**Background**

Museums want a guide that leads small groups from exhibit to exhibit, talks and listens to them, and suits rooms full of fine objects. Our firm builds such machines to order for single museums. This one is a self-balancing robot on two wheels, with a head that turns and nods towards the person it addresses. We expect to build about 30 a year. It is a premium product: looks and safe behaviour come before cost.

**Goals**

- Tour at 1 m/s, with speed in reserve for balancing.
- Run 3 hours on a charge, and recharge within 4 hours.
- Turn the head at least 50° each way and nod it at least 12° each way. A hand dragged over the head must not break it.
- Look like furniture rather than a machine, with no cable in sight. It must be able to wear a seasonal hat.

**Constraints**

- At most 550 mm wide, 600 mm deep and 1,100 mm tall with the hat on.
- At most 30 kg, for two people to lift.
- Stand unaided when switched off. If power fails or the stop is struck, forwards or backwards, it must not fall on a visitor.
- Carry a 22 mm emergency stop button to IEC 60947-5-1 that can be struck from any side.
- Notice people ahead and on both sides, and stop before a downward step.
- Smooth, level indoor floors; heated rooms, with seasonal swings in humidity.
- The maker has a general workshop for metal, plastics and timber, with printing and assembly benches, and the usual outside suppliers for castings, mouldings, sheet work, gears, coatings, springs and circuit boards.

The designer's answer:

## What balancing, falling and visitors ask for

I budget 25 kg. About 21 kg of it swings about the axle, with its centre some 184 mm above it (an estimate, to be checked on scales). Three cases size the robot:

- **Holding a 10° lean:** 20.8 × 9.81 × 0.184 × sin 10° = 6.5 N m, or 3.3 N m per wheel.
- **Falling forward with dead motors:** I allow 630 N where the robot is caught, an estimate still to be tested.
- **A hand dragged over the head:** 11 N m on the stops of either axis.

Thirty a year rules out costly moulds. Forming bucks, jigs and one simple rubber mould are affordable.

## Layout: where the wheels, the catch and the skin go

| Choice | Taken | Rejected, and why |
|---|---|---|
| Wheels | 360 mm, outside the body under fairings | 200 mm under it: the axle drops 80 mm, so the same body needs 80/184 = 43 % more torque to hold a lean, and the space under the chassis goes |
| Standing without power | Fixed rest behind, sprung leg ahead | Motor-driven legs need power just when it has gone; a fixed front leg would show under the nose all the time |
| Reducer | Strain wave, 50:1 | A planetary set with 1° of play lets the tread move 3 mm, which the balance loop would hunt across |
| Body | Routed hardwood halves | Painted plastic is lighter and keeps its size, but doesn't pass for furniture |
| Head | Dome in a fixed ring, both axes through the sphere's centre | A head on an open neck shows its joint and has a gap that opens and closes on fingers |

Two machined side plates, joined by two folded trays, form the chassis. Four 19 mm square posts carry battery, most of the boards, neck and wood.

## Wheel drives without play

Motor, reducer and axle lie in line: reducer and axle in a turned sleeve, the motor on a flange at its inner end. At 30 mN m/A, 12 A gives 0.03 × 12 × 50 = 18 N m before losses; I count on 12.5 N m peak and 5.4 N m continuous, against the 3.3 N m needed. At 510°/s the tread runs at 8.9 × 0.18 = 1.6 m/s.

Two 6004 bearings, 40 mm between centres, carry the wheel, so the reducer sees torque only. The tyre's middle lies 4 mm outside the outer bearing's. A sideways scrub of 100 N at the floor puts 100 × 180 / 40 = 450 N on a bearing, which is small against a 6004's static rating of about 5,000 N. There is no friction brake: a locked wheel would throw the robot over.

## Caught both ways without power

A tube boom slopes under the chassis. Its two rubber feet touch at 16° of backward lean, 284 mm behind the wheels, with the centre of mass only some 44 mm behind the wheels. This is also how the robot parks.

The drop leg lies inside the boom. Two springs push it with 2 × 13 = 26 N, and a 45 N electromagnet holds it. Lost current releases it. It runs out 195 mm, stops on damping buffers, and a plunger drops in behind it. Its roller meets the floor at 17°, about 155 mm ahead of the wheels.

The leg bends most at the inner edge of the boom's roof, 170 mm from the roller: 630 × 170 / 1,152 = 93 MPa, well below the yield of 6061-T6, at least 240 MPa. The buffers must be the low-rebound kind, as ordinary polyurethane would throw the leg back at the plunger.

## Wood that swells on a metal frame

I reckon with 0.55 % of movement each way across the grain. At the upper brackets, 176 mm from the seam, that is 1 mm. Each bracket therefore has a 4 mm upright nylon blade that gives sideways: 24 × 1,650 × 139 / 42³ = 74 N/mm, so about 75 N at 1 mm.

The front panel lies in a rebate with 1.2 mm of room, where the wood moves 148 × 0.55 % = 0.8 mm. The ring is screwed fast only beside the seam; its two studs float in keyholes.

## A head that never opens its gap

The dome has a radius of 191 mm and the ring's socket 193.3 mm, so the gap stays 2.3 mm in every pose. The dome alone, 0.41 kg with its centre 127 mm up, asks for 0.41 × 9.81 × 0.127 × sin 55° = 0.42 N m at full forward nod with the robot leaning 10° forward; the tilt servo gives 1 N m. Panning takes less: spinning the dome up to 120°/s in 0.1 s needs about 0.16 N m, against 1 N m after the 2:1 gears. Hard stops take the dragged hand.

## Pieces, materials and processes

| Pieces | Material | Process | What it asks of the shape |
|---|---|---|---|
| Body halves | Cherry | Routed inside, then outside | A split at the middle; walls of 10 to 11 mm |
| Front panel, dome | Polycarbonate | Thermoformed, routed, painted | Draws off its buck |
| Fairings, caps, bridge covers | ABS | Thermoformed, routed | Draft; lugs bonded behind |
| Ring; bezel | Acrylic | Routed; turned | Keyholes cut from below |
| Side discs | Veneered plywood | Routed | Flat |
| Brackets, bearers, yoke, carrier, hatch, lugs | PA12 | Powder printed | Inserts for screws; bearing seats bored |
| Hubs, sleeves, flanges, spindle | 6061-T6 | Turned, drilled | Round, few set-ups |
| Boom, leg, posts, block | 6061-T6 | Sawn stock, milled | Standard sections |
| Trays, decks, shelf, clamp | 5052-H32 | Laser cut, folded where needed | 4 mm bend radius; pressed-in nuts |
| Wheel dishes; tyres | 5052-H32; natural rubber | Spun; moulded on | A rim that the rubber can lap |
| Axles | 42CrMo4 | Turned, ground | Bearing seats k6 |
| Pan gears, roller; armature | Acetal; mild steel | Turned, gears hobbed; cut and ground | – |

## Bought units, sensing and cables

Motors, reducers, servos, bearings, magnet, plunger, computer, sensors and battery are bought. The pack holds 25.6 × 12 = 307 Wh, which allows 102 W on average for 3 hours.

Three radars of 120° each, facing ahead and to both sides, cover 300° together through the covers; two sonars watch the back. A floor sensor behind the front panel looks 25° down for steps, and a second one, in the hatch between the sonars, looks 17° down behind the rest. Either way, the robot drives no faster than it can stop on the floor it has seen.

Two relays in series cut all four drives. Each stop contact has its own 1.8 s timer, in which the robot must brake and sit back. At 10° of lean, moments about the tyres' contact with the floor give a braking of 6.5 / (25 × 0.18 + 20.8 × 0.18) = 0.8 m/s², so stopping from 1 m/s takes about 1.3 s; whether the remainder is enough to lean over and sit down has to be worked out and tested. Motor leads pass through grommets in the top tray, and the tilt servo's lead through the 26 mm bore of the pan spindle. Leads to the hatch have slack, so that it can be laid aside.

## Order of assembly and service

1. Build each drive on the bench. The wave generator goes last into the meshed splines.
2. Screw side decks to posts, stand them on the top tray, hang the filled boom under the bottom tray, and join the drives by both trays.
3. Add driver deck, battery shelf, neck and dome.
4. Close the wooden halves, screw cleats and brackets, and turn the ring onto its studs.
5. Fit bridge covers, fairings, wheels and caps.
6. Put in the battery, then the front panel on its bearers, and the hatch.

Four screws free the hatch and open the way to the boards. The battery lies behind the front panel and is charged in place, not swapped daily.

## Check against the brief

- **30 a year, premium:** the processes suit it; not costed.
- **1 m/s with reserve:** met; the drives reach 1.6 m/s.
- **3 hours:** to be tested against the 102 W budget.
- **Recharge in 4 hours:** met by sum, 12 Ah / 4 A = 3 hours; the taper at the end is to be tested.
- **Head:** met, 60° and 15° each way. The stops are sized for the dragged hand; to be tested. Pushed on to its stop at 16.5° of nod, the dome shows about half a millimetre of its edge above the ring.
- **Looks, hat:** met; the hat is taped to the fixed ring and the dome moves under its brim.
- **No cable in sight:** missed low down behind, where the leads of the magnet and the laser scanner run along the boom. A folded cover along the boom must hide them. How it passes the plunger's knob, which a hand must still be able to grip, and the scanner's plug has to be worked out.
- **Size:** met upright, 500 wide, about 540 deep over the rest, about 960 tall with the hat. Missed when parked: leaning back 16°, it takes some 640 mm of depth, or some 675 mm switched off, with the drop leg run out. The buyer must say whether 600 mm holds for parking too: less lean saves depth, but the feet would then touch down in hard braking.
- **Humidity:** to be tested; brackets, panel and ring leave room for the 0.55 % that I reckon with.
- **Mass:** met on the budget, 25 kg.
- **Standing switched off:** met undisturbed, on the rest, but missed against a knock: a forward push of about 25 × 9.81 × 0.044 / 0.8 = 13 N at the head tips it over onto the drop leg. A second leg must lock on the floor ahead of the wheels once the robot sits on its rest, even with the power gone. Where it fits beside the drop leg, and what drives and locks it, has to be worked out.
- **No fall at power loss or stop:** to be tested, forwards and backwards. A fast forward fall may swing past 17° until the fairings' skirts graze the floor, and plunger and boom roof have little in hand. Both must be made stronger, to forces measured in drop tests, and the leg longer if the skirts still touch.
- **Stop button:** met without the hat, missed with it; the button stands on the shoulder behind the head, 883 mm up, above the dome's top at 667 + 191 = 858 mm, and is struck from above. Its 22.3 mm hole with key notch follows IEC 60947-5-1; the order must name that standard for the button too. A hat partly hides it from the front. Hat or button must move, until the button can be seen and struck from every side; which of them, and where to, has to be worked out.
- **People and steps:** to be tested. The sonars would miss a downward step behind the robot, so the second floor sensor limits the speed in reverse. With the robot upright, it sees the floor from 116 + 382 / tan 39.5° = 580 mm behind the axle, which is 250 mm beyond the rest. There is no bumper; a knock is read from motor currents and the inertial sensor. The low laser scanner only maps walls, since the wheels shade its sides.
- **Talking and listening:** to be tested. The 3 W loudspeaker and the microphone sit in the hatch and face the group that follows, but the head addresses people ahead. If speech doesn't carry there both ways, a second pair must go in front.

## Next

The model below doesn't yet have the cover along the boom, the new place for hat or button, the second leg, or the stronger plunger and boom roof. Release waits until all are drawn and tested, and the buyer has answered on depth.

design.py (build123d, millimetres) builds the pieces and their assembly, and ends with product, the parts list, where each made piece names the folder of its shop programs. Its other words: bodies: what moves as one, the first standing still; joins: how the copies of a body hold; joints: a tree, each at 0 in the pose drawn; stops: copies that meet at the end of a range; couples: gears, screws, belts and cables; rolls: how it runs on the floor; springs: their two ends; cables: drawn only; order: each copy with the way it comes from, and how far; show: about six seconds of the product at work; along: threaded on before the wire is fixed; yearly: how many are made in a year; spec: the ratings, loads, sizes and flows of such a product; drives: what moves each axis; balances: it walks, flies, swims or balances; unit: two parts of one bought reducer or screw. Part 1 of 4:

FILE: design.py
import functools
import math
from bisect import bisect
from itertools import accumulate

from build123d import *


def polar(radius, degrees):
    return radius * math.cos(math.radians(degrees)), radius * math.sin(math.radians(degrees))


def bolt_circle(d, count, start=0):
    return [polar(d / 2, start + 360 * k / count) for k in range(count)]


def corners(x, y):
    return [(x, y), (-x, y), (-x, -y), (x, -y)]


# ---------------------------------------------------------------- main sizes (x along the axle, the front toward -y)
WHEEL_R = 180
AXLE_Z = WHEEL_R
TRACK = 410
HEAD_CENTRE = (0, 84, 667)  # centre of the dome's sphere, where pan and tilt cross
HEAD_LEAN = 30
PAN, PAN_RANGE, TILT_RANGE = 34, 60, 15
PAN_OVERRUN, TILT_OVERRUN = 3, 1.5
SHELL = 3  # wall of the formed covers
SEAM = 0.4
FILM = 0.1  # room for the paint on the covers' outer faces
BOND = 0.15  # glue line behind printed lugs
NIP = 0.2  # each bearing stands so far proud of its seat, so that its clamp bears on the ring
PLATE, SHEET, THIN_SHEET, BEND_R = 7.94, 3.04, 1.9, 4
PITCH = {2: 0.4, 2.5: 0.45, 3: 0.5, 4: 0.7, 5: 0.8, 6: 1}
CLEAR = {2: 2.4, 2.5: 2.9, 3: 3.4, 4: 4.5, 5: 5.5, 6: 6.6}
CLINCH = {3: (4.2, 6.3, 1.5), 5: (6.4, 8.7, 2)}  # hole, body, height
INSERT = {3: 4, 4: 6}  # length of the heat-set inserts

# ---------------------------------------------------------------- ring, dome and eyes (heights along the pan axis)
RING_R, RING_SEAT, RING_TOP, RING_FOOT = 194, 100, 113, 96
RING_CROWN = ((178, 110.3), (191.5, 105.5))
RING_SPIGOT_R, RING_BORE_R, RING_SCREW_R, RING_SCREW_SEAT, RING_COUNTERBORE = 174, 176.5, 183, 104, 6.5
# the ring is fast only beside the seam behind the dome; elsewhere the wood moves under it, and its two studs float 1.5 every way in their keyholes
RING_STUD_ANGLES, RING_SCREW_ANGLES, RING_TURN = (-20, 200), (85, 95), 5
RING_STUDS, RING_SCREWS = ([polar(RING_SCREW_R, a) for a in angles] for angles in (RING_STUD_ANGLES, RING_SCREW_ANGLES))
KEYHOLE_D, KEYHOLE_NECK, KEYHOLE_LIP, KEYHOLE_ROOM, KEYHOLE_OVERRUN, INSERT_HOLE = 13, 7, 2.4, 1.9, 0.5, 4.1
STUD_SHOULDER, STUD_HEAD = (4, 2.5), (10, 1.3)  # diameter, height
DOME_R, DOME_WALL, DOME_SKIRT, DOME_GAP = 191, 2.3, 70, 2.3
DOME_SCREW_POLAR, DOME_SCREW_ANGLES = 66, (-10, 10, 170, 190)
EYE_X, EYE_Y, EYE_LENGTH, EYE_WIDTH, EYE_TIP_R = 37, -104, 44, 11, 2.6
CAMERA_AT, CAMERA_LEAN = (0, -176, 109), 14
BEZEL_D, BEZEL_RIM, BEZEL_SHANK, BEZEL_LENGTH, CAMERA_D = 19, 2.5, 13, 8, 8
FELT, FELT_R, FELT_GAP = 2, 166.5, 26  # a baffle against dust and light, just clear of the dome

# ---------------------------------------------------------------- body: control sections from the ring down into the bridge
HEAD = Location(HEAD_CENTRE, (HEAD_LEAN, 0, 0))


def ring_row(radius, height):
    front, back = ((HEAD * Pos(0, y, height)).position for y in (-radius, radius))
    return (front.Y, front.Z, back.Y, back.Z, radius, 0.5, 2, 2)


# front y, z; back y, z; half width; its place from front to back
SKIN = (
    ring_row(RING_R, RING_SEAT),
    (-136, 648, 240, 865, 218, 0.48, 2, 2.3),
    (-146, 620, 288, 828, 262, 0.77, 2, 2.6),
    (-176, 560, 242, 722, 207, 0.56, 2, 2.3),
    (-203, 485, 185, 560, 176, 0.41, 2.1, 2.2),
    (-208, 395, 142, 430, 152, 0.36, 2.2, 2.2),
    (-208, 295, 116, 320, 138, 0.36, 2.3, 2.3),
    (-208, 195, 102, 240, 124, 0.37, 2.3, 2.3),
    (-170, 118, 76, 195, 108, 0.39, 2.2, 2.2),
    (-90, 71, 52, 172, 74, 0.46, 2, 2),
    (-30, 98, 35, 165, 35, 0.5, 2, 2),
)
# the hollow inside the wood, for a wall of 10 to 11
ROOM = (
    ring_row(168, 94),
    (-127, 654, 235, 856, 203, 0.43, 2, 2.3),
    (-133, 623, 275, 826, 253, 0.79, 2, 2.6),
    (-164, 561, 235, 731, 197, 0.56, 2, 2.3),
    (-192, 486, 173, 557, 165, 0.40, 2.1, 2.2),
    (-198, 398, 131, 430, 142, 0.35, 2.2, 2.2),
    (-198, 296, 106, 320, 128, 0.35, 2.3, 2.3),
    (-198, 196, 91, 240, 114, 0.36, 2.3, 2.3),
    (-159, 124, 65, 195, 98, 0.39, 2.2, 2.2),
    (-93, 86, 42, 171, 67, 0.46, 2, 2),
    (-20, 98, 25, 165, 25, 0.5, 2, 2),
)
PANEL_EDGE = ((0, 119), (55, 152), (95, 290), (155, 725))  # x, z, joined by tangent arcs
PANEL_GAP, LEDGE, LEDGE_ROUND = 1.2, 7, 2  # the panel's sides lie in a rebate, where the wood has room to move
LEDGE_LINE = ((-147, 110), (-158.5, 134), (-172.5, 166), (-178.5, 200), (-177.5, 270), (-176.5, 340), (-171, 420), (-159.5, 485), (-139.5, 540), (-111.5, 600),
              (-92.5, 645), (-83, 672), (-70, 690), (-52, 708))  # y, z
HATCH_EDGE, HATCH_CORNER = ((88, 296), (104, 578)), 28  # x, z
HATCH_LAP, HATCH_LIFT, HATCH_T, HATCH_HOLE = 5, 1, 3.8, 5  # the hatch lies over its opening
DOWELS, DOWEL_D, DOWEL_LENGTH = ((263.5, 807), (202, 624), (102, 274), (-129, 105.5)), 4, 20  # y, z
PEG_Y, PEG_ENDS, PEG_D, POCKET_D, POCKET_DEPTH = (-22, 22), ((133, 122), (176, 170)), 15.6, 15.875, 12  # two pegs locate each bracket in the wood
# three cleats tie the seam: per cent of the way down the body, degrees round it
CLEATS = {"Shoulder cleat": (29, 184), "Waist cleat": (72, 187), "Nose cleat": (94, -12)}
CLEAT, CLEAT_END, CLEAT_SUNK, COUNTERSINK = (46, 16, 20), 9, 0.15, 6.8  # its depth counts from its screw's head
STOP_AT, STOP_LEAN, STOP_HOLE, STOP_WALL = (-45, 233, 852), (-9, -4, 0), 34, 20  # the stop button stands on top of the shoulder, behind the head
COLLAR, COLLAR_TOP, COLLAR_POCKET, COLLAR_SCREWS, COLLAR_BED = (72, 46), 5.5, 40, ((28, 0), (-28, 0)), 0.15  # it beds on the lacquer
STOP_PANEL, STOP_BORE, STOP_NOTCH = 3, 22.3, (3.2, 24.1)  # IEC 60947-5-1, 22 mm with its key notch

# ---------------------------------------------------------------- bridge and fairings (x from the middle)
BRIDGE_WAIST_R, BRIDGE_END_R, BRIDGE_GAP = 111, 141, 1.5
FAIRING_Z, FAIRING_R = 195, 200
FAIRING_IN, FAIRING_SEAM, FAIRING_OUT = 149, 222, 250
FAIRING_DRAFT, FAIRING_ROUND, CAP_ROUND, FAIRING_BORE = 3.5, 60, 12, 76
SKIRT_Z, SKIRT_R = 32, 900  # the arc that lets the tyre out
DISC_R, DISC_T = 179, 4
CAP_SCREW_X, CAP_SCREW_ANGLES = 230, (45, 135, 225, 315)
COVER_SCREW_X, COVER_SCREW_DROP = 117, 6
UPPER_NOTCH, LOWER_NOTCH = (78, 68), ((13, -64), (13, -10), (27.5, -10), (27.5, 100))  # for the posts; for the drop leg and the boom
NOTCH_ROUNDS = (8.5, 4, 8.5, 8.5)
LUG_ANGLES, LUG_FOOT_R, LUG_PAD_R, LUG_FOOT, LUG_WALL = (0, 90, 180, 270), 95, 116, 6, 5
LUG_TOP, ACCESS_D = FAIRING_IN - FILM, 9

# ---------------------------------------------------------------- wheel drive (x from the middle)
PLATE_X, PLATE_R, SPIGOT_D = 108, 105, 60
PLATE_WINDOWS, PLATE_WINDOW_D = bolt_circle(132, 4), 26
MOTOR_X, MOTOR_D, MOTOR_LENGTH, MOTOR_PILOT, MOTOR_SHAFT, ENCODER_LENGTH = 104, 40, 71, 15, 6, 15
MOTOR_SCREWS, ENCODER_SCREWS = bolt_circle(28, 4, 45), bolt_circle(30, 2)
SPLINE_X, SPLINE_D, SPLINE_T, CUP_D, CUP_FLOOR, RATIO = 118, 50, 6, 35.4, 2.4, 50  # size 14 strain wave set
SPLINE_SCREWS, CUP_SCREWS, GENERATOR_SCREW = bolt_circle(44, 6, 30), bolt_circle(17, 6), 9
THRUST_X, THRUST_BEARING, MOTOR_WALL = 106, (6, 13, 5), 8  # a 686, free in its bore, takes the wave generator's thrust both ways
SLEEVE_X, SLEEVE_FLANGE, SLEEVE_LENGTH = 114, 7, 94.5 - 2 * NIP
SPLINE_SEAT, THRUST_SPACER = SPLINE_X + SPLINE_T - SLEEVE_X, SPLINE_X - THRUST_X - THRUST_BEARING[2]
SLEEVE_SCREWS, BEARING_CAP_SCREWS, BEARING_CAP_T = bolt_circle(76, 6), bolt_circle(49, 4, 45), 5
AXLE_X, SEAL_X, BEARING_X, BEARING_WIDTH, SPACER = 141.5, 144, 155, 12, 28
HUB_X = BEARING_X + 2 * BEARING_WIDTH + SPACER
HUB_BORE, HUB_FACE, HUB_LENGTH, HUB_PILOT, END_WASHER = 17, 19, 23, 30, 3
KEY_X, KEY, KEY_LENGTH, KEY_SEAT, KEYWAY_TOP = 218, 5, 16, 3, 10.8  # DIN 6885 A
WHEEL_SCREWS = bolt_circle(56, 4, 45)
DISH_T, DISH_DEPTH, DISH_ROUND, RIM_R = 2.66, 40, 6, 158
WHEEL_X = HUB_X + HUB_FACE
TYRE_WIDTH, TYRE_CROWN, TYRE_LIP = 44, 30, 2
# half sections: radius, height from the piece's origin, chamfer
FLANGE_SECTION = ((MOTOR_PILOT / 2, 0, 0.4), (29.99, 0, 0.6), (29.99, 4), (44, 4, 0.5), (44, 10, 0.5), (28.73, 10), (28.73, 12), (27.55, 12),
                  (27.55, 14), (28.73, 14), (28.73, 17, 0.6), (25.5, 17, 0.4), (25.5, MOTOR_WALL), (5.5, MOTOR_WALL), (5.5, 7), (6.6, 7), (6.6, 2.5, 0.3),
                  (MOTOR_PILOT / 2, 2.5))
SLEEVE_SECTION = ((28.75, 0, 0.8), (44, 0, 0.5), (44, SLEEVE_FLANGE, 0.5), (32, SLEEVE_FLANGE), (32, 16), (28, 24), (28, SLEEVE_LENGTH, 0.5),
                  (21, SLEEVE_LENGTH, 0.5), (21, 41), (17, 41), (17, 37), (18.5, 37), (18.5, 29), (19, 27), (19, SPLINE_SEAT, 0.3), (SPLINE_D / 2, SPLINE_SEAT),
                  (SPLINE_D / 2, 7.5, 0.4), (28.75, 7.5))
AXLE_SECTION = ((0, -2), (5.48, -2, 0.4), (5.48, 0), (12.5, 0, 0.5), (12.5, 13.5, 0.8), (9.7, 13.5), (9.7, 15.5), (10, 15.5), (10, 65, 0.6),
                (8.49, 65), (8.49, 88, 0.6), (0, 88))  # bearing seats 20 k6
HUB_SECTION = ((HUB_BORE / 2, 0, 0.5), (12.5, 0, 0.3), (12.5, 7), (15, 9.5), (35, 9.5, 0.5), (35, HUB_FACE, 0.5), (14.9, HUB_FACE),
               (14.9, HUB_LENGTH, 0.6), (HUB_BORE / 2, HUB_LENGTH, 0.5))
BEARING_CAP_SECTION = ((17.5, 0, 0.3), (20.95, 0, 0.3), (20.95, 1.5), (28, 1.5, 0.3), (28, BEARING_CAP_T, 0.5), (17.5, BEARING_CAP_T, 0.3))
INNER_SPACER_SECTION = ((10.05, 0, 0.3), (12.5, 0, 0.3), (12.5, SPACER, 0.3), (10.05, SPACER, 0.3))
OUTER_SPACER_SECTION = ((18.5, 0, 0.3), (20.95, 0, 0.4), (20.95, SPACER, 0.4), (18.5, SPACER, 0.3))
THRUST_SPACER_SECTION = ((3.05, 0), (4.1, 0, 0.2), (4.1, THRUST_SPACER, 0.2), (3.05, THRUST_SPACER))
END_WASHER_SECTION = ((CLEAR[6] / 2, 0), (12.5, 0, 0.3), (12.5, END_WASHER, 0.5), (CLEAR[6] / 2, END_WASHER))

# ---------------------------------------------------------------- chassis and frame
TRAY_X, TRAY_Y, TRAY_Z, TRAY_FLANGE = PLATE_X - PLATE, 68, 70, 28  # the two trays, from the axle's middle
CHASSIS_SCREWS = corners(46, 52)
POST, POST_LENGTH, POSTS = 19.05, 320, corners(60, 50)
POST_Z, POST_X, POST_Y = AXLE_Z + TRAY_Z, POSTS[0][0] + POST / 2, POSTS[0][1] + POST / 2
LOW_SCREW_Z, HIGH_SCREW_Z = 313, 522
BRACKET_Z, BRACKET_HEIGHT, BRACKET_EAR, BRACKET_WEB, BRACKET_SCREWS, BRACKET_HOLE, BRACKET_WASHER = (358, 543), 26, 6, 3, (7, -7), 5, (4.3, 12, 1)
FORK_PLAY, FORK_LEAF, FORK_ROOT, FORK_LEAD = 0.5, 4, 86, 2.5  # the brackets' forks take up the scatter of posts and nylon
FLEXURE_X, FLEXURE_T, FLEXURE_SPAN, FLEXURE_HUB, FLEXURE_ROOM = (92, 142), 4, 100, 16, 3  # upright blades, which give along x as the wood swells and shrinks
DECK_Z, DECK_HEIGHT, DECK_SCREWS, DECK_HOLES = 442, 140, corners(POSTS[0][1], 60), corners(33, 50)
DRIVER_Z, DRIVER_BAR_Z, DRIVER_BAR = (396, 478), (396, HIGH_SCREW_Z), 14  # the motor drivers face the hatch
GROMMETS, GROMMET_HOLE = ((60, 0), (-60, 0)), 22
BATTERY, STRAP, STRAP_T = (181, 77, 168), 38, 1.5
PAD, PAD_FITTED, FRONT_PADS_Z, BACK_PADS_Z = (46, 24, 20), 19, (350, 489), (371, 437)  # the pack is wedged fore and aft between pads of firm foam
BATTERY_Y = -POST_Y - THIN_SHEET - PAD_FITTED - BATTERY[1] / 2
SHELF_Z, SHELF_FRONT, SHELF_HALF, SHELF_LIP, LIP_HALF, MAT = 330, BATTERY_Y - BATTERY[1] / 2 - PAD_FITTED - SHEET, 104, 32, 36, 2
CLAMP_Z, CLAMP_ROOT = 506, 20
RADAR, RADAR_Z, RADAR_EARS = (44, 18, 10), 346, ((27, 0), (-27, 0))  # on the shelf's lip: it looks ahead through the plastic panel
SIDE_RADAR_X, SIDE_RADAR_Z, RADAR_LUG, PILOT = 220, 375, (64, 5, 9), 2.4  # one more in each fairing, above the tyre, looks out sideways
FLOOR_SENSOR, FLOOR_SENSOR_AT, FLOOR_SENSOR_DIP, HOOD_WALL, HOOD_SOCKET = (20, 16, 10), (0, -197, 296), 25, 3, 7  # behind the front panel
BEARER_X, BEARER_Z = 20, (LOW_SCREW_Z, 552)
CONSOLE_AT, CONSOLE_LEAN, CONSOLE_SIZE = (0, 134, 431), 17, (94, 150)
SWITCH_AT, JACK_AT, MICROPHONE_AT, SPEAKER_AT = (-27, 46), (27, 46), (0, 46), (0, 0)
SONARS_AT, SPEAKER_SCREWS, SPEAKER_BOSS = ((26, -52), (-26, -52)), corners(21, 21), 6
BACK_EYE_AT = (0, -52)  # a second floor sensor, between the sonars, looks down behind the rest

# ---------------------------------------------------------------- boom, rest and drop leg (y along the boom, z from its roof)
BOOM, BOOM_WALL, BOOM_ENDS, BOOM_MITRE, BOOM_Z, BOOM_SLOPE = (50.8, 25.4), 2.8, (-36, 320), 60, 93, 4
HANGER_X, HANGER_Y, HANGER_T, HANGER_NOSE = 16, 60, 12.7, 12
HANGER_SCREWS, BOOM_SCREWS = corners(HANGER_X, 52), [(way * HANGER_X, y) for way in (1, -1) for y in (-24, 40)]  # beside both flanges of the tray; through the roof
LEG, LEG_LENGTH, LEG_Y, LEG_Z, LEG_STROKE = 19.05, 302, 290, -BOOM[1] / 2, 195  # run out, its roller meets the floor at 17 degrees of lean, 155 ahead of the wheels
ROLLER_D, ROLLER_WIDTH, ROLLER_PLAY, ROLLER_AT, ROLLER_PIN, PIN_SEAT = 22, 10.5, 0.3, (0, -296, -2), (6, 18), 5.98  # from the leg's tail
ROLLER_SECTION = ((3.05, 0), (ROLLER_D / 2, 0, 0.8), (ROLLER_D / 2, ROLLER_WIDTH, 0.8), (3.05, ROLLER_WIDTH))
CROSSHEAD_Y, CROSSHEAD_D, CROSSHEAD_T, CROSSHEAD_LENGTH, SLIDE_PLAY = -62, 14, 10, 44, 0.3
ARMATURE, ARMATURE_T, ARMATURE_FOOT, ARMATURE_SCREWS, ARMATURE_TAP = 18.8, 4, (44.4, 4), ((5, 5), (-5, -5)), 9
ARMATURE_SHEET, ARMATURE_SUNK = 4.76, 0.2  # ground flat on both faces, with its screws below the magnet's poles
MAGNET_D, MAGNET_LENGTH, MAGNET_TAP, LEAD_HOLE, LEAD_Z = 18, 11, 7, 4, -5.5
# the magnet hangs clear of its block on a shoulder screw, and rocks on an O-ring under the head until it lies flat on the armature
MAGNET_FLOAT, MAGNET_SHOULDER, MAGNET_HEAD, MAGNET_THREAD, MAGNET_RING = 0.8, (4, 5), (7, 3), 4, (4, 1.5)
BLOCK, BLOCK_Y = (44.45, 14, 19.05), LEG_Y + ARMATURE_T + MAGNET_LENGTH + MAGNET_FLOAT
BLOCK_HOLE, BLOCK_COUNTERBORE, BLOCK_WEB = 4.5, 7.5, 3
ROD_D, RODS_X, ROD_SEAT, ROD_HOLE = 6.35, (16, -16), 8, 6.4
SPRING_Y, SPRING_D, SPRING_WIRE, SPRING_COILS, SPRING_FREE = LEG_Y + CROSSHEAD_Y + CROSSHEAD_T / 2, 9, 0.7, 76, 310  # each 13 N cocked, 2.4 N run out
LEG_BUFFER = (6.5, 12, 20)  # they damp the leg to a halt, and don't throw it back against the latch
GUIDE_Y, GUIDE_LENGTH, GUIDE_TOP, GUIDE_SCREWS = SPRING_Y - CROSSHEAD_T - LEG_STROKE - LEG_BUFFER[2], 26, -5.4, ((-12, -9), (-4.5, -12.5))
GUIDE_HOLE = 3.2  # the screws pass freely through the boom's walls, and draw the guides to them
ROD_LENGTH = BLOCK_Y - GUIDE_Y + 2 * ROD_SEAT - 1
LATCH_Y, LATCH_THREAD, LATCH_PIN, LATCH_HEIGHT, LATCH_RANGE = 103, (8, 0.75), 5, 12, (-0.5, 5)  # drops in behind the armature, so that the floor can't push the leg back
REST_Y, REST_WIDTH, REST_SCREWS = BLOCK_Y + BLOCK[1] / 2, 36, ((7.5, 0), (-7.5, 0))
FEET, FOOT_D, FOOT_HEIGHT, FOOT_STUD = ((100, 0), (-100, 0)), 25, 30, 8  # they meet the floor at 16 degrees of lean, 284 behind the wheels
SCANNER_AT, SCANNER_EARS = (-47, 120, 85), ((0, 24), (0, -24))
SCANNER_ARM, SCANNER_POST, ARM_SCREWS = (44, 58, 4.5), 9, [(-HANGER_X, SCANNER_AT[1] + y) for y in (18, -18)]

# ---------------------------------------------------------------- boards: size, screw holes, plugs
BOARD_T, BOARD_LIFT, BOARD_ROUND, BOARD_HOLE = 1.6, 10, 3, 3.2
POWER_SIZE = (76, 140)
POWER_PLUGS = {"battery": (-13, 62), "left drive": (-22, -60), "right drive": (-12, -60), "charger": (13, 64), "switch": (33, 40), "stop": (33, 27),
               "computer": (32, -22), "servos": (-1, -64), "logic": (20, -64), "magnet": (2, 64)}
DRIVER_SIZE, DRIVER_HOLES = (76, 60), corners(33, 25)
DRIVER_PLUGS = {"supply": (0, -23), "motor": (0, 23), "command": (20, -24)}
BALANCE_SIZE, BALANCE_HOLES = (80, 64), corners(35, 27)
BALANCE_PLUGS = {"left encoder": (35, 10), "left driver": (35, -10), "right encoder": (-35, 10), "right driver": (-35, -10),
                 "logic": (18.5, -27), "computer": (-16, -27), "left sonar": (16, 27), "right sonar": (-16, 27), "floor": (-22, 14), "back floor": (0, 27)}

# ---------------------------------------------------------------- neck (heights along the pan axis)
NECK_SEAT, NECK_HALF, NECK_REACH, NECK_FRONT, NECK_FLANGE = -73, 84, 50, -67, 30
NECK_BORE, NECK_SCREWS = 64, bolt_circle(77, 4, 45)
PAN_BEARING, PAN_BEARING_SEAT = (50, 65, 7), 4  # 6810
HOUSING_T, SPINDLE_SEAT = PAN_BEARING_SEAT + PAN_BEARING[2] - NIP, PAN_BEARING[2] - NIP
HOUSING_SECTION = ((30.25, -2.5), (31.9, -2.5, 0.4), (31.9, 0), (44, 0, 0.5), (44, HOUSING_T, 0.5), (32.5, HOUSING_T, 0.5),
                   (32.5, PAN_BEARING_SEAT), (30.25, PAN_BEARING_SEAT))
SPINDLE_BORE, SPINDLE_PILOT = 26, 31
SPINDLE_SECTION = ((SPINDLE_BORE / 2, -3, 1), (27.5, -3, 0.4), (27.5, 0), (25, 0), (25, SPINDLE_SEAT, 0.5), (15.45, SPINDLE_SEAT),
                   (15.45, 10, 0.5), (SPINDLE_BORE / 2, 10, 0.5))
SPINDLE_SCREWS = [polar(20, a) for a in (60, 120, 240, 300)]
MODULE, WHEEL_TEETH, PINION_TEETH, GEAR_WIDTH, BACKLASH, WHEEL_BOSS, PINION_BOSS = 1.5, 56, 28, 8, 0.15, 8, 17
GEAR_CENTRES = MODULE * (WHEEL_TEETH + PINION_TEETH) / 2
WHEEL_TIP, PINION_TIP = MODULE * (WHEEL_TEETH / 2 + 1), MODULE * (PINION_TEETH / 2 + 1)
PAN_WHEEL_SECTION = ((SPINDLE_PILOT / 2, 0, 0.5), (27.5, 0, 0.4), (27.5, WHEEL_BOSS), (WHEEL_TIP, WHEEL_BOSS), (WHEEL_TIP, WHEEL_BOSS + GEAR_WIDTH),
                     (SPINDLE_PILOT / 2, WHEEL_BOSS + GEAR_WIDTH, 0.5))
PINION_SECTION = ((4, 0, 0.3), (12, 0, 0.4), (12, PINION_BOSS), (PINION_TIP, PINION_BOSS), (PINION_TIP, PINION_BOSS + GEAR_WIDTH), (4, PINION_BOSS + GEAR_WIDTH, 0.3))
PINION_SCREW_SEAT, PINION_COUNTERBORE = 8, 4.2
SERVO, SERVO_NOSE, HORN_D, HORN_TOP, HORN_SCREWS = (30, 50, 34), 14, 20, 5, bolt_circle(16, 4, 45)
SERVO_FACE_SCREWS, SERVO_END_SCREWS = ((11, 10), (-11, 10), (-11, -31), (11, -31)), ((9, -7), (-9, -7), (-9, -27), (9, -27))
YOKE_FOOT, YOKE_BASE, YOKE_INSIDE, YOKE_OUTSIDE, TILT_SERVO_X = -46, 6, 20, 28, 52
TILT_BEARING, TILT_SEAT, TILT_PLAY = (8, 16, 5), 15.94, 0.4  # 688; the play behind the clip outlasts the sintered yoke's scatter
CARRIER_HUB_R, PIN_D, PINS_X = 12, 3, (7, -7)
COUPLING_R, CROSS_T, TENON, TENON_HEIGHT, TENON_PLAY = 12, 8, 5, 3, 0.05  # an Oldham coupling lets the tilt servo stand off the axle's line
HORN_HUB, HORN_HUB_BASE, HORN_RECESS = 9.5, 4, (8, 2)
HORN_HUB_SECTION = ((0, 0), (COUPLING_R, 0, 0.3), (COUPLING_R, HORN_HUB, 0.5), (0, HORN_HUB))
CROSS_SECTION = ((0, 0), (COUPLING_R, 0, 0.3), (COUPLING_R, CROSS_T, 0.3), (0, CROSS_T))
TILT_AXLE_X = YOKE_OUTSIDE + 7
CLIP_GROOVE = TILT_AXLE_X + YOKE_OUTSIDE + TILT_PLAY
TILT_AXLE_SECTION = ((0, 0), (COUPLING_R, 0, 0.5), (COUPLING_R, 6, 0.3), (5, 6), (5, 7), (3.995, 7), (3.995, CLIP_GROOVE), (3, CLIP_GROOVE),
                     (3, CLIP_GROOVE + 0.8), (3.995, CLIP_GROOVE + 0.8), (3.995, 66, 0.5), (0, 66))
STOP_R, STOP_WIDTH, FINGER_ANGLE, FINGER_DROP = (46, 52), 8, 44, 15.5  # the stops of both axes bear 11 N m, a hand dragged over the dome
TAIL, TAIL_WIDTH, TAIL_T = 33, 16, 8
BEZEL_SECTION = ((4.05, -BEZEL_LENGTH, 0.3), (6.42, -BEZEL_LENGTH, 0.5), (6.42, 0), (BEZEL_D / 2, 0), (BEZEL_D / 2, BEZEL_RIM, 0.8), (3, BEZEL_RIM, 0.6),
                 (3, 1), (4.05, 1))

# ---------------------------------------------------------------- hat
HAT_ROWS = ((187, 2, 86, 86), (212, 6, 86, 80), (245, 4, 77, 64), (274, 8, 64, 45), (290, 10, 44, 28), (298, 8, 16, 10))  # z, x, half width, half depth
HAT_TAIL = ((-14, 281, 70, 15), (-50, 280, 100, 13), (-82, 262, 128, 11), (-107, 236, 140, 8), (-124, 213, 144, 5))  # x, z, lean, radius
BOBBLE_AT, BOBBLE_R = (-136, 0, 197), 20

# ---------------------------------------------------------------- frames of reference
UP, DOWN = (Align.CENTER, Align.CENTER, Align.MIN), (Align.CENTER, Align.CENTER, Align.MAX)
FLIP = Rot(180, 0, 0)
FORWARD, BACKWARD = Rot(90, 0, 0), Rot(-90, 0, 0)  # z toward the front, toward the back
LEFT = Location(Plane.YZ.shift_origin((0, 0, AXLE_Z)))  # z outward along the axle, y up
SIDES = (LEFT, Rot(0, 0, 180) * LEFT)
FAIRING = Pos(0, FAIRING_Z - AXLE_Z)
TOP_TRAY, BOTTOM_TRAY = Pos(0, 0, POST_Z), Pos(0, 0, AXLE_Z - TRAY_Z)
DECKS = [Rot(0, 0, turn) * Location(Plane((POST_X + THIN_SHEET, 0, DECK_Z), (0, -1, 0), (-1, 0, 0))) for turn in (0, 180)]
DRIVER_DECK = Pos(0, -POST_Y - THIN_SHEET, 0) * Rot(0, 180, 0) * BACKWARD  # y up, z toward the hatch
CONSOLE = Pos(CONSOLE_AT) * Rot(0, 0, 180) * Rot(90 + CONSOLE_LEAN, 0, 0)
RADAR_SEAT = Pos(0, SHELF_FRONT, RADAR_Z) * FORWARD
SIDE_RADAR = Pos(0, SIDE_RADAR_Z - FAIRING_Z, SIDE_RADAR_X - FAIRING_IN)  # in its fairing
FLOOR_EYE = Pos(FLOOR_SENSOR_AT) * Rot(90 + FLOOR_SENSOR_DIP, 0, 0)
BACK_EYE = CONSOLE * Pos(*BACK_EYE_AT, -SHELL)
BOOM_ROOF = Pos(0, 0, BOOM_Z) * Rot(BOOM_SLOPE, 0, 0)
SCANNER = Pos(SCANNER_AT) * FLIP
STOP_SEAT = Location(STOP_AT, STOP_LEAN)
STOP_BUTTON = STOP_SEAT * Pos(0, 0, COLLAR_TOP)
NECK = HEAD * Pos(0, 0, NECK_SEAT)
PANNED = HEAD * Rot(0, 0, PAN)
SPINDLE = PANNED * Pos(0, 0, NECK_SEAT + PAN_BEARING_SEAT)
PAN_SERVO = NECK * Pos(GEAR_CENTRES, 0, -SHEET)
PINION = PAN_SERVO * Rot(0, 0, 180 / PINION_TEETH - PAN * WHEEL_TEETH / PINION_TEETH)
TILT_SERVO = Location(Plane((TILT_SERVO_X, 0, 0), (0, -1, 0), (-1, 0, 0)))
CAMERA = Location(CAMERA_AT, (CAMERA_LEAN, 0, 0))
HAT = HEAD * Rot(0, 0, PAN + 4) * Rot(-28, 0, 0) * Rot(0, 0, -42)


def spots(frame, points, z=0, turn=Location()):
    return [frame * Pos(x, y, z) * turn for x, y in points]


def on_dome(depth=0):
    return [Rot(0, 0, a) * Rot(0, DOME_SCREW_POLAR, 0) * Pos(0, 0, DOME_R - depth) for a in DOME_SCREW_ANGLES]


# ================================================================ sketches that several pieces use
def chamfered(section):
    points = []
    for k, (r, z, *size) in enumerate(section):
        here = Vector(r, z)
        ends = [here + (Vector(*section[n % len(section)][:2]) - here).normalized() * size[0] for n in (k - 1, k + 1)] if size else [here]
        points += [(p.X, p.Y) for p in ends]
    return points


def half_section(section):
    with BuildSketch(Plane.XZ) as half:
        Polygon(*chamfered(section), align=None)
    return half.sketch


def countersunk_hole(depth, sunk=0):
    """Half section of the hole for an ISO 10642 M3."""
    r, rim = CLEAR[3] / 2, COUNTERSINK / 2 + sunk
    return half_section(((0, -depth), (r, -depth), (r, r - rim), (rim, 0), (rim, 1), (0, 1)))


def bent_strip(plane, *points):
    """The edge of a folded sheet, along its middle line."""
    with BuildSketch(plane) as strip:
        with BuildLine():
            FilletPolyline(*points, radius=BEND_R + SHEET / 2)
        trace(line_width=SHEET)
    return strip.sketch


def gear_outline(teeth, height):
    pitch_r = MODULE * teeth / 2
    base_r, root_r, tip_r = polar(pitch_r, 20)[0], pitch_r - 1.25 * MODULE, pitch_r + MODULE
    unwound = lambda r: math.degrees(math.tan(a := math.acos(min(base_r / r, 1))) - a)
    half = lambda r: math.degrees((math.pi * MODULE - 2 * BACKLASH) / 4 / pitch_r) + unwound(pitch_r) - unwound(r)
    with BuildSketch(Plane.XY.offset(height)) as outline:
        with BuildLine():
            for middle in (360 * k / teeth for k in range(teeth)):
                rise, fall = (ThreePointArc(*[polar(r, middle + way * half(r)) for r in (root_r, pitch_r, tip_r)]) for way in (-1, 1))
                RadiusArc(fall @ 1, rise @ 1, tip_r)
                RadiusArc(polar(root_r, middle + 360 / teeth - half(root_r)), fall @ 0, root_r)
        make_face()
    return outline.sketch


# ================================================================ wooden body, front panel and hatch
def blend(rows, count=34):
    """Sections along the cubic B-spline that the control sections span, closer together at the shoulder."""
    spans = len(rows) - 3
    knots = [0, 0, 0, *range(spans + 1), spans, spans, spans]
    sections = []
    for i in range(count):
        t = spans * (i / (count - 1)) ** 1.2
        k = min(int(t), spans - 1)
        points = list(rows[k:k + 4])
        for level in (1, 2, 3):
            for j in range(3, level - 1, -1):
                f = (t - knots[k + j]) / (knots[k + j + 4 - level] - knots[k + j])
                points[j] = [a + (b - a) * f for a, b in zip(points[j - 1], points[j])]
        sections.append(points[3])
    return sections


def on_section(row, degrees):
    """A point of one section, so many degrees round from the front toward +x."""
    front_y, front_z, back_y, back_z, half, widest, full_front, full_back = row
    ahead, aside = polar(1, degrees)
    power = full_front if ahead > 0 else full_back
    reach = (abs(ahead) ** power + abs(aside) ** power) ** (-1 / power)
    f = widest - reach * ahead * (widest if ahead > 0 else 1 - widest)
    return Vector(half * reach * aside, front_y + (back_y - front_y) * f, front_z + (back_z - front_z) * f)


def inward(sections, k, degrees):
    """The way into the body, square to its surface."""
    above, below = sections[max(k - 1, 0)], sections[min(k + 1, len(sections) - 1)]
    across = on_section(sections[k], degrees + 1) - on_section(sections[k], degrees - 1)
    return across.cross(on_section(below, degrees) - on_section(above, degrees)).normalized()


def sunk(sections, wall):
    """The same sections one wall further in."""
    inner = []
    for k, row in enumerate(sections):
        front, back = (on_section(row, degrees) + inward(sections, k, degrees) * wall for degrees in (0, 180))
        inner.append((front.Y, front.Z, back.Y, back.Z, row[4] - wall, *row[5:]))
    return inner


def on_skin(percent, degrees):
    """A place on the outside of the wood, square to it."""
    sections = blend(SKIN, 100)
    normal = -inward(sections, percent, degrees)
    return Location(Plane(on_section(sections[percent], degrees), Vector(1, 0, 0) - normal * normal.X, normal))


CLEAT_SCREWS = {name: on_skin(*place) * Pos(0, 0, -CLEAT_SUNK) for name, place in CLEATS.items()}


def section(row, start, stop, steps=24):
    fine = [on_section(row, start + (stop - start) * k / 360) for k in range(361)]
    run = [0, *accumulate((b - a).length for a, b in zip(fine, fine[1:]))]
    marks = [(bisect(run, s := run[-1] * k / steps) - 1, s) for k in range(1, steps)]
    points = [fine[0], *(fine[i] + (fine[i + 1] - fine[i]) * ((s - run[i]) / (run[i + 1] - run[i])) for i, s in marks), fine[-1]]
    ways = [(on_section(row, a + 0.1) - on_section(row, a - 0.1)).normalized() * (run[-1] / steps) for a in (start, stop)]
    curve = Edge.make_spline(points, ways, parameters=list(range(steps + 1)), scale=False)
    return Face(Wire([curve, Edge.make_line(points[-1], points[0])]))


@functools.cache
def hull(rows, start, stop, wall=0):
    """The solid inside the body's surface, between two angles round it."""
    sections = sunk(blend(rows), wall) if wall else blend(rows)
    with BuildPart() as solid:
        loft([section(row, start, stop) for row in sections])
    return solid.part


def panel_outline(gap=0, top=False):
    """The front panel seen from ahead; with top, it ends along the ring's edge."""
    with BuildSketch(Plane.XZ) as outline:
        with BuildLine() as half:
            arc = Line((-1, PANEL_EDGE[0][1]), PANEL_EDGE[0], mode=Mode.PRIVATE)
            for point in PANEL_EDGE[1:]:
                arc = TangentArc(arc @ 1, point, tangent=arc % 1)
            mirror(half.line, Plane.YZ)
            Line(point, (-point[0], point[1]))
        make_face()
        if gap:
            offset(amount=gap)
        if top:
            rim = [(HEAD * Pos(*polar(RING_R, a), RING_SEAT)).position for a in range(-146, -33, 8)]
            with BuildLine():
                arcs = [ThreePointArc(*[(p.X, p.Z - SEAM) for p in rim[k:k + 3]]) for k in range(0, len(rim) - 2, 2)]
                Polyline(arcs[-1] @ 1, (rim[-1].X, 800), (rim[0].X, 800), arcs[0] @ 0)
            make_face(mode=Mode.SUBTRACT)
    return outline.sketch


def hatch_outline(gap=0):
    (low_x, low_z), (high_x, high_z) = HATCH_EDGE
    with BuildSketch(Plane.XZ) as outline:
        Polygon((-low_x, low_z), (low_x, low_z), (high_x, high_z), (-high_x, high_z), align=None)
        fillet(outline.vertices(), HATCH_CORNER)
        if gap:
            offset(amount=gap)
    return outline.sketch


BRIDGE_ARC = ((FAIRING_IN - SEAM) ** 2 / (BRIDGE_END_R - BRIDGE_WAIST_R) + BRIDGE_END_R - BRIDGE_WAIST_R) / 2


def bridge_radius(x, grown=0):
    return BRIDGE_WAIST_R + BRIDGE_ARC - math.sqrt((BRIDGE_ARC - grown) ** 2 - x * x)


def bridge_profile(start, stop, grown=0):
    """Half section of the waisted drum about z."""
    with BuildSketch(Plane.XZ) as profile:
        with BuildLine():
            arc = ThreePointArc(*[(bridge_radius(x, grown), x) for x in (start, (start + stop) / 2, stop)])
            Polyline(arc @ 1, (0, stop), (0, start), arc @ 0)
        make_face()
    return profile.sketch


def body_inserts(side=1):
    return spots(HEAD, [p for p in RING_STUDS + RING_SCREWS if p[0] * side > 0], RING_SEAT)


def bracket_pegs(level, side=1):
    """The floors of a bracket's two pockets."""
    return [Pos(side * x, y, BRACKET_Z[level]) * Rot(0, -90 * side, 0) for x, y in zip(PEG_ENDS[level], PEG_Y)]


def ledge_line():
    """The floor of the panel's rebate, seen from the side."""
    with BuildLine() as floor:
        Spline(*LEDGE_LINE)
    return floor.edge()


def body_dowels(side=1):
    return [Pos(0, y, z) * Rot(0, -90 * side, 0) for y, z in DOWELS]


@functools.cache
def carved_body():
    with BuildPart() as rebate:
        with BuildSketch(Plane.YZ.offset(-5)):
            with BuildLine():
                add(ledge_line())
                Polyline(LEDGE_LINE[-1], (-250, LEDGE_LINE[-1][1]), (-250, LEDGE_LINE[0][1]), LEDGE_LINE[0])
            make_face()
        extrude(amount=200)
        extrude(panel_outline(PANEL_GAP), 240, dir=(0, -1, 0), mode=Mode.INTERSECT)
        floor = rebate.faces().filter_by(GeomType.EXTRUSION)[0]
        fillet([edge for edge in rebate.faces().filter_by(GeomType.CYLINDER).edges() if edge in floor.edges()], LEDGE_ROUND)
    with BuildPart() as half:
        add(hull(SKIN, 0, 180))
        add(hull(ROOM, -25, 205), mode=Mode.SUBTRACT)
        with Locations(HEAD * Pos(0, 0, RING_SEAT) * Rot(0, 0, 180)):
            Cylinder(RING_BORE_R, 40, mode=Mode.SUBTRACT)
        extrude(Pos(-LEDGE, -40) * panel_outline(PANEL_GAP), 200, dir=(0, -1, 0), mode=Mode.SUBTRACT)
        add(rebate.part, mode=Mode.SUBTRACT)
        extrude(Pos(0, 40) * hatch_outline(-HATCH_LAP), 200, dir=(0, 1, 0), mode=Mode.SUBTRACT)
        revolve(LEFT * Rot(0, 0, -70) * bridge_profile(-10, 170, BRIDGE_GAP), Axis((0, 0, AXLE_Z), (1, 0, 0)), mode=Mode.SUBTRACT)
    return half.part


@functools.cache
def make_left_body():
    with BuildPart() as half:
        add(carved_body())
        with Locations(*bracket_pegs(0), *bracket_pegs(1)):
            Cylinder(POCKET_D / 2, POCKET_DEPTH, align=UP, mode=Mode.SUBTRACT)
        with Locations(*body_inserts()):
            Hole(INSERT_HOLE / 2, INSERT[3] + 1)
        with Locations(*body_dowels()):
            Hole(DOWEL_D / 2 + 0.05, DOWEL_LENGTH / 2 + 1)
    return half.part


def make_right_body():
    with BuildPart() as half:
        add(mirror(make_left_body(), Plane.YZ, mode=Mode.PRIVATE))
        with Locations(STOP_SEAT):
            Hole(STOP_HOLE / 2, STOP_WALL)
            with Locations(*COLLAR_SCREWS):
                Hole(INSERT_HOLE / 2, INSERT[3] + 2)
        for place in CLEAT_SCREWS.values():
            revolve(place * countersunk_hole(CLEAT[2]), Axis(place), mode=Mode.SUBTRACT)
    return half.part


def make_cleat(name):
    """Lies across the seam: bonded in the left half while it is screwed to the right one, which places it."""
    room, (length, width, depth) = CLEAT_SCREWS[name].inverse() * hull(ROOM, -25, 205), CLEAT
    with BuildPart() as cleat:
        with BuildSketch():
            with Locations((length / 2 - CLEAT_END, 0)):
                RectangleRounded(length, width, 4)
        extrude(amount=-depth)
        add(Pos(0, 0, -BOND) * room, mode=Mode.INTERSECT)
        with Locations(Pos(0, 0, -depth) * FLIP):
            CounterBoreHole(CLEAR[3] / 2, 2, INSERT[3] + 1)
    return cleat.part


def make_stop_collar():
    """A flat panel for the stop button, whose nut is done up on the bench; it saddles the shoulder."""
    shoulder = STOP_SEAT.inverse() * mirror(hull(SKIN, 0, 180), Plane.YZ)
    with BuildPart() as collar:
        with BuildSketch(Plane.XY.offset(COLLAR_TOP)):
            SlotOverall(*COLLAR)
        extrude(amount=-STOP_WALL)
        fillet(collar.edges().group_by(Axis.Z)[-1], 1.5)
        add(Pos(0, 0, COLLAR_BED) * shoulder, mode=Mode.SUBTRACT)
        with Locations((0, 0, COLLAR_TOP - STOP_PANEL)):
            Cylinder(COLLAR_POCKET / 2, STOP_WALL, align=DOWN, mode=Mode.SUBTRACT)
        with BuildSketch():
            Circle(STOP_BORE / 2)
            Rectangle(STOP_NOTCH[0], STOP_NOTCH[1] - STOP_BORE / 2, align=(Align.CENTER, Align.MIN))
            with Locations(*COLLAR_SCREWS):
                Circle(CLEAR[3] / 2)
        extrude(amount=COLLAR_TOP, mode=Mode.SUBTRACT)
    return collar.part


def make_front_panel():
    """Clear sheet. A patch ahead of the floor sensor takes an infrared-passing ink in the colour of the paint"""
    with BuildPart() as panel:
        add(hull(SKIN, -120, 120))
        extrude(Pos(0, -60) * panel_outline(top=True), 200, dir=(0, -1, 0), mode=Mode.INTERSECT)
        add(hull(SKIN, -130, 130, SHELL), mode=Mode.SUBTRACT)
    return panel.part


HATCH_SCREWS = [Pos(x, POST_Y, z) * BACKWARD for z in (LOW_SCREW_Z, HIGH_SCREW_Z) for x in (POSTS[0][0], POSTS[1][0])]
HATCH_FOOT = 4


def make_hatch():
    with BuildPart() as behind:
        with Locations(*HATCH_SCREWS):
            Cylinder(6.5, 130, align=(Align.CENTER, Align.CENTER, Align.MIN))
        with BuildSketch(Plane(CONSOLE).offset(-SHELL)):
            RectangleRounded(CONSOLE_SIZE[0] + 4, CONSOLE_SIZE[1] + 4, 16)
        extrude(amount=40)
        add(Pos(0, HATCH_LIFT + HATCH_T / 2) * hull(SKIN, 55, 305), mode=Mode.INTERSECT)
    with BuildPart() as hatch:
        add(Pos(0, HATCH_LIFT + HATCH_T) * hull(SKIN, 60, 300))
        extrude(Pos(0, 40) * hatch_outline(), 200, dir=(0, 1, 0), mode=Mode.INTERSECT)
        add(Pos(0, HATCH_LIFT) * hull(SKIN, 50, 310), mode=Mode.SUBTRACT)
        add(behind.part)
        with BuildSketch(Plane(CONSOLE)):
            RectangleRounded(*CONSOLE_SIZE, 14)
        extrude(amount=40, mode=Mode.SUBTRACT)
        for place in HATCH_SCREWS:
            revolve(place * half_section(((0, -1), (HATCH_HOLE / 2, -1), (HATCH_HOLE / 2, HATCH_FOOT), (4.5, HATCH_FOOT), (4.5, 130), (0, 130))),
                    Axis(place), mode=Mode.SUBTRACT)
        with BuildSketch(Plane(CONSOLE).offset(-SHELL)):
            with Locations(SPEAKER_AT):
                Circle(24)
                with Locations(*SPEAKER_SCREWS):
                    Circle(3.5)
                Circle(22, mode=Mode.SUBTRACT)
            with Locations(MICROPHONE_AT):
                Circle(7)
                Circle(5.1, mode=Mode.SUBTRACT)
        extrude(amount=-SPEAKER_BOSS)
        with Locations(*spots(CONSOLE * Pos(SPEAKER_AT), SPEAKER_SCREWS, -SHELL - SPEAKER_BOSS)):
            Hole(1.2, SPEAKER_BOSS + 2)
        with BuildSketch(Plane(CONSOLE)):
            for places, d in (([JACK_AT], 8.5), ([MICROPHONE_AT], 6), (SONARS_AT, 18.5)):
                with Locations(*places):
                    Circle(d / 2)
            with Locations(SWITCH_AT):
                Rectangle(19.4, 13.1)  # cut-out for a 21 x 15 snap-in rocker switch
            with Locations(BACK_EYE_AT):
                Rectangle(FLOOR_SENSOR[0] - 4, FLOOR_SENSOR[1] - 4)  # the floor sensor is bonded behind its edge
            with Locations(SPEAKER_AT):
                Circle(1.75)
                for ring in (1, 2, 3):
                    with PolarLocations(6 * ring, 6 * ring):
                        Circle(1.75)
        extrude(amount=-SHELL, mode=Mode.SUBTRACT)
    return hatch.part


def make_body_bracket(level, side):
    """A ribbed fork on two posts, whose flexure carries a pad that is pegged and bonded to the wood.
    The rear ear is the datum; the front one is a leaf, which its screws draw in."""
    z, blade, inner, tip = BRACKET_Z[level], FLEXURE_X[level], POST_X + 3, POST_X - POST - 2
    front, back, end = -POST_Y - FORK_PLAY, POST_Y + BRACKET_EAR, FLEXURE_SPAN / 2 + BRACKET_EAR
    with BuildPart() as bracket:
        with BuildSketch(Plane.XY.offset(z)):
            Polygon((tip, back), (tip, POST_Y + FORK_LEAD), (tip + 5, POST_Y), (inner, POST_Y), (inner, front + 2), (FORK_ROOT, front + 2), (FORK_ROOT, front),
                    (tip + 5, front), (tip, front - FORK_LEAD), (tip, front - FORK_LEAF), (FORK_ROOT + 6, front - FORK_LEAF), (blade + FLEXURE_T, -end),
                    (blade + FLEXURE_T, -FLEXURE_HUB / 2), (200, -FLEXURE_HUB), (200, FLEXURE_HUB), (blade + FLEXURE_T, FLEXURE_HUB / 2), (blade + FLEXURE_T, end),
                    (inner + 8, back), align=None)
            with Locations((blade, 0)):
                RectangleRounded(blade - inner - BRACKET_EAR, FLEXURE_SPAN, 2, align=(Align.MAX, Align.CENTER), mode=Mode.SUBTRACT)
        extrude(amount=BRACKET_HEIGHT / 2, both=True)
        with Locations((inner, 0, z)):
            Box(blade - FLEXURE_ROOM - inner, FLEXURE_SPAN, BRACKET_WEB, align=(Align.MIN, Align.CENTER, Align.CENTER))
        with BuildPart():
            with Locations((150, 0, z)):
                Box(120, 70, 44)
            add(Pos(-5, 0, 0) * hull(ROOM, -25, 205), mode=Mode.SUBTRACT)
        add(Pos(-BOND, 0, 0) * hull(ROOM, -25, 205), mode=Mode.INTERSECT)
        with Locations(*[peg * Pos(0, 0, BOND) for peg in bracket_pegs(level)]):
            Cylinder(PEG_D / 2, POCKET_DEPTH, align=UP)
        with BuildSketch(Plane.XZ):
            with Locations(*[(POSTS[0][0], z + step) for step in BRACKET_SCREWS]):
                Circle(BRACKET_HOLE / 2)
        extrude(amount=back, both=True, mode=Mode.SUBTRACT)
        if side < 0:
            mirror(about=Plane.YZ, mode=Mode.REPLACE)
    return bracket.part


BEARER_Y = (-POST_Y - SHEET, NECK_FRONT)


def make_panel_bearer(level):
    """Two legs with inserts, and a pad. It is screwed to the frame, and the front panel is bonded to it as it lies in its rebate. The lower one hoods the floor sensor."""
    width, height, _ = FLOOR_SENSOR
    seat = Pos(0, BEARER_Y[level], BEARER_Z[level]) * FORWARD
    with BuildPart() as bearer:
        with BuildSketch(Plane(seat)):
            with GridLocations(2 * BEARER_X, 0, 2, 1):
                Circle(6)
            Rectangle(2 * BEARER_X, 3)
        extrude(amount=160)
        with BuildPart():
            with BuildSketch(Plane(seat).offset(70)):
                RectangleRounded(120, 36, 8)
            extrude(amount=90)
            add(Pos(0, 3.5, 0) * hull(SKIN, -130, 130, SHELL), mode=Mode.SUBTRACT)
        if not level:
            with Locations(FLOOR_EYE * Pos(0, 0, -HOOD_SOCKET)):
                Box(width + 2 * HOOD_WALL, height + 2 * HOOD_WALL, 30, align=UP)
                Box(width + 0.5, height + 0.5, HOOD_SOCKET, align=UP, mode=Mode.SUBTRACT)
                Box(width - 2, height - 2, 30, align=UP, mode=Mode.SUBTRACT)
        add(Pos(0, BOND, 0) * hull(SKIN, -130, 130, SHELL), mode=Mode.INTERSECT)
        with Locations(*spots(seat, ((BEARER_X, 0), (-BEARER_X, 0)))):
            Hole(2.5, INSERT[4] + 2)
    return bearer.part


# ================================================================ bridge covers and wheel fairings
def on_cover(angle, depth=0):
    """A place on the bridge's face at the cover screws, square to it."""
    slope = math.degrees(math.asin(COVER_SCREW_X / BRIDGE_ARC))
    return Rot(0, 0, angle) * Pos(bridge_radius(COVER_SCREW_X), 0, COVER_SCREW_X) * Rot(0, 90 + slope, 0) * Pos(0, 0, -depth)


COVER_SCREW_ANGLES = (-COVER_SCREW_DROP, 180 + COVER_SCREW_DROP)

def cover_wall():
    with BuildSketch(Plane.XZ) as wall:
        add(Plane.XZ.to_local_coords(bridge_profile(SEAM / 2, FAIRING_IN - SEAM)))
        add(Plane.XZ.to_local_coords(bridge_profile(-1, FAIRING_IN + 1, -SHELL)), mode=Mode.SUBTRACT)
    return wall.sketch


def upper_notch():
    with BuildSketch(Plane.ZX) as notch:
        RectangleRounded(2 * UPPER_NOTCH[0], 2 * UPPER_NOTCH[1], 8)
    return notch.sketch


def lower_notch(side):
    half = [(x, side * y) for x, y in LOWER_NOTCH]
    with BuildSketch(Plane.ZX) as notch:
        Polygon(*(half + [(-x, y) for x, y in half[::-1]])[::side], align=None)
        for point, radius in zip(half, NOTCH_ROUNDS):
            fillet(notch.vertices().filter_by(lambda corner: math.dist((abs(corner.X), corner.Y), point) < 0.1), radius)
    return notch.sketch


def make_upper_cover():
    with BuildPart() as cover:
        revolve(cover_wall(), Axis.Z, 180)
        split(bisect_by=Plane.ZX.offset(SEAM / 2))
        extrude(upper_notch(), BRIDGE_END_R, mode=Mode.SUBTRACT)
    return cover.part


def make_lower_cover(side):
    with BuildPart() as cover:
        revolve(cover_wall(), -Axis.Z, 180)
        split(bisect_by=Plane.XZ.offset(SEAM / 2))
        extrude(lower_notch(side), -BRIDGE_END_R, mode=Mode.SUBTRACT)
        with Locations(*map(on_cover, COVER_SCREW_ANGLES)):
            Hole(CLEAR[3] / 2, 2 * SHELL)
    return cover.part


def make_bridge_lug():
    """Stands on the side plate, and carries a cover and the fairing; screwed to the fairing, it is in place for bonding."""
    with BuildPart() as lug:
        with BuildSketch(Plane.XY.offset(PLATE_X)):
            with Locations((BRIDGE_END_R - 20, 0)):
                Rectangle(40, 40)
        extrude(amount=LUG_TOP - PLATE_X)
        revolve(bridge_profile(PLATE_X - 1, FAIRING_IN + 1, -SHELL - BOND - LUG_WALL), Axis.Z, mode=Mode.SUBTRACT)
        for inner, width, height in ((LUG_FOOT_R, 18, LUG_FOOT), (LUG_PAD_R, 12, LUG_TOP - PLATE_X)):
            with BuildSketch(Plane.XY.offset(PLATE_X)):
                SlotCenterPoint((BRIDGE_END_R, 0), (inner, 0), width)
            extrude(amount=height)
        revolve(Rot(0, 0, -90) * bridge_profile(PLATE_X - 1, FAIRING_IN + 1, -SHELL - BOND), Axis.Z, 180, mode=Mode.INTERSECT)
        with Locations((LUG_FOOT_R, 0, PLATE_X)):
            Hole(CLEAR[4] / 2, LUG_FOOT)
        with Locations((LUG_PAD_R, 0, LUG_TOP)):
            Hole(2.5, INSERT[4] + 3)
        with Locations(*[on_cover(way * COVER_SCREW_DROP, SHELL) for way in (1, -1)]):
            Hole(2, LUG_WALL + 1)
    return lug.part


def fairing_radius(x):
    return FAIRING_R - abs(x - FAIRING_SEAM) * math.tan(math.radians(FAIRING_DRAFT))


def on_cap(angle, depth=0):
    """A place on the cap's rim at its screws, square to it; heights from the seam."""
    return Rot(0, 0, angle) * Pos(fairing_radius(CAP_SCREW_X), 0, CAP_SCREW_X - FAIRING_SEAM) * Rot(0, 90 - FAIRING_DRAFT, 0) * Pos(0, 0, -depth)


def fairing_profile(wall=0, past=20):
    """Half section of the bowl, from its floor at z = 0, carried on past the rim."""
    depth, flare = FAIRING_SEAM - FAIRING_IN + past, past * math.tan(math.radians(FAIRING_DRAFT))
    with BuildSketch(Plane.XZ) as profile:
        with BuildLine():
            FilletPolyline((-20, 0), (fairing_radius(FAIRING_IN), 0), (FAIRING_R + flare, depth), radius=FAIRING_ROUND)
            Polyline((FAIRING_R + flare, depth), (-20, depth), (-20, 0))
        make_face()
        if wall:
            offset(amount=-wall)
        split(bisect_by=Plane.YZ)
    return profile.sketch


def cap_profile(wall=0, past=20):
    """Half section of the cap, from the seam at z = 0, with the recess for the wooden disc."""
    depth, flare = FAIRING_OUT - FAIRING_SEAM, past * math.tan(math.radians(FAIRING_DRAFT))
    with BuildSketch(Plane.XZ) as profile:
        Polygon((-20, -past), (FAIRING_R + flare, -past), (fairing_radius(FAIRING_OUT), depth), (DISC_R + 4.5, depth),
                (DISC_R + 0.5, depth - DISC_T), (-20, depth - DISC_T), align=None)
        fillet(profile.vertices().group_by(Axis.Y)[-1].sort_by(Axis.X)[-1], CAP_ROUND)
        fillet(profile.vertices().group_by(Axis.Y)[-1].sort_by(Axis.X)[0], 4)
        if wall:
            offset(amount=-wall)
        split(bisect_by=Plane.YZ)
    return profile.sketch


def skirt():
    """What stays of a fairing above the arc that lets the tyre out."""
    with BuildSketch(Plane.XY.offset(-30)) as arc:
        with Locations((0, SKIRT_Z + SKIRT_R - FAIRING_Z)):
            Circle(SKIRT_R)
    return arc.sketch


FAIRING_AXLE = (0, AXLE_Z - FAIRING_Z)
FAIRING_SCREWS = [polar(LUG_PAD_R, a) for a in LUG_ANGLES]


def make_fairing():
    with BuildPart() as fairing:
        revolve(fairing_profile(), Axis.Z)
        revolve(fairing_profile(SHELL), Axis.Z, mode=Mode.SUBTRACT)
        split(bisect_by=Plane.XY.offset(FAIRING_SEAM - FAIRING_IN), keep=Keep.BOTTOM)
        extrude(skirt(), 150, mode=Mode.INTERSECT)
        with Locations(FAIRING_AXLE):
            Hole(FAIRING_BORE / 2, 2 * SHELL)
            with Locations(*FAIRING_SCREWS):
                Hole(CLEAR[4] / 2, 2 * SHELL)
            with Locations(*LUG_SCREWS):
                Hole(ACCESS_D / 2, 2 * SHELL)
    return fairing.part


def make_fairing_cap():
    with BuildPart() as cap:
        revolve(cap_profile(), Axis.Z)
        revolve(cap_profile(SHELL), Axis.Z, mode=Mode.SUBTRACT)
        split(bisect_by=Plane.XY.offset(SEAM))
        extrude(skirt(), 150, mode=Mode.INTERSECT)
        with Locations(*map(on_cap, CAP_SCREW_ANGLES)):
            Hole(CLEAR[3] / 2, 2 * SHELL)
    return cap.part


def make_cap_lug():
    """Bonded inside the fairing's rim while it is screwed to the cap, which places it."""
    low, high, wall = -11, 14, SHELL + BOND
    outer = [(fairing_radius(FAIRING_SEAM + z) - wall, z) for z in (low, 0, high)]
    with BuildPart() as lug:
        revolve(Rot(0, 0, -4) * half_section((*outer[:2], (*outer[2], 1), (outer[2][0] - 4.5, high), (outer[2][0] - 4.5, 2), (outer[0][0] - 2, low))), Axis.Z, 8)
        with Locations(on_cap(0, SHELL)):
            Hole(2, 8)
    return lug.part


def make_radar_lug():
    """Bonded under the fairing's crown."""
    width, drop, thickness = RADAR_LUG
    with BuildPart() as lug:
        with Locations(SIDE_RADAR * Pos(0, -drop)):
            Box(width, 2 * RADAR[1], thickness, align=(Align.CENTER, Align.MIN, Align.MAX))
        revolve(fairing_profile(SHELL + BOND), Axis.Z, mode=Mode.INTERSECT)
        with Locations(*spots(SIDE_RADAR, RADAR_EARS)):
            Hole(PILOT / 2)
    return lug.part


def make_side_disc():
    with BuildPart() as disc:
        with BuildSketch():
            Circle(DISC_R)
        extrude(amount=DISC_T)
        extrude(skirt(), 150, mode=Mode.INTERSECT)
    return disc.part


# ================================================================ ring, dome, eyes and hat
def on_sphere(radius, height):
    return math.sqrt(radius ** 2 - height ** 2), height
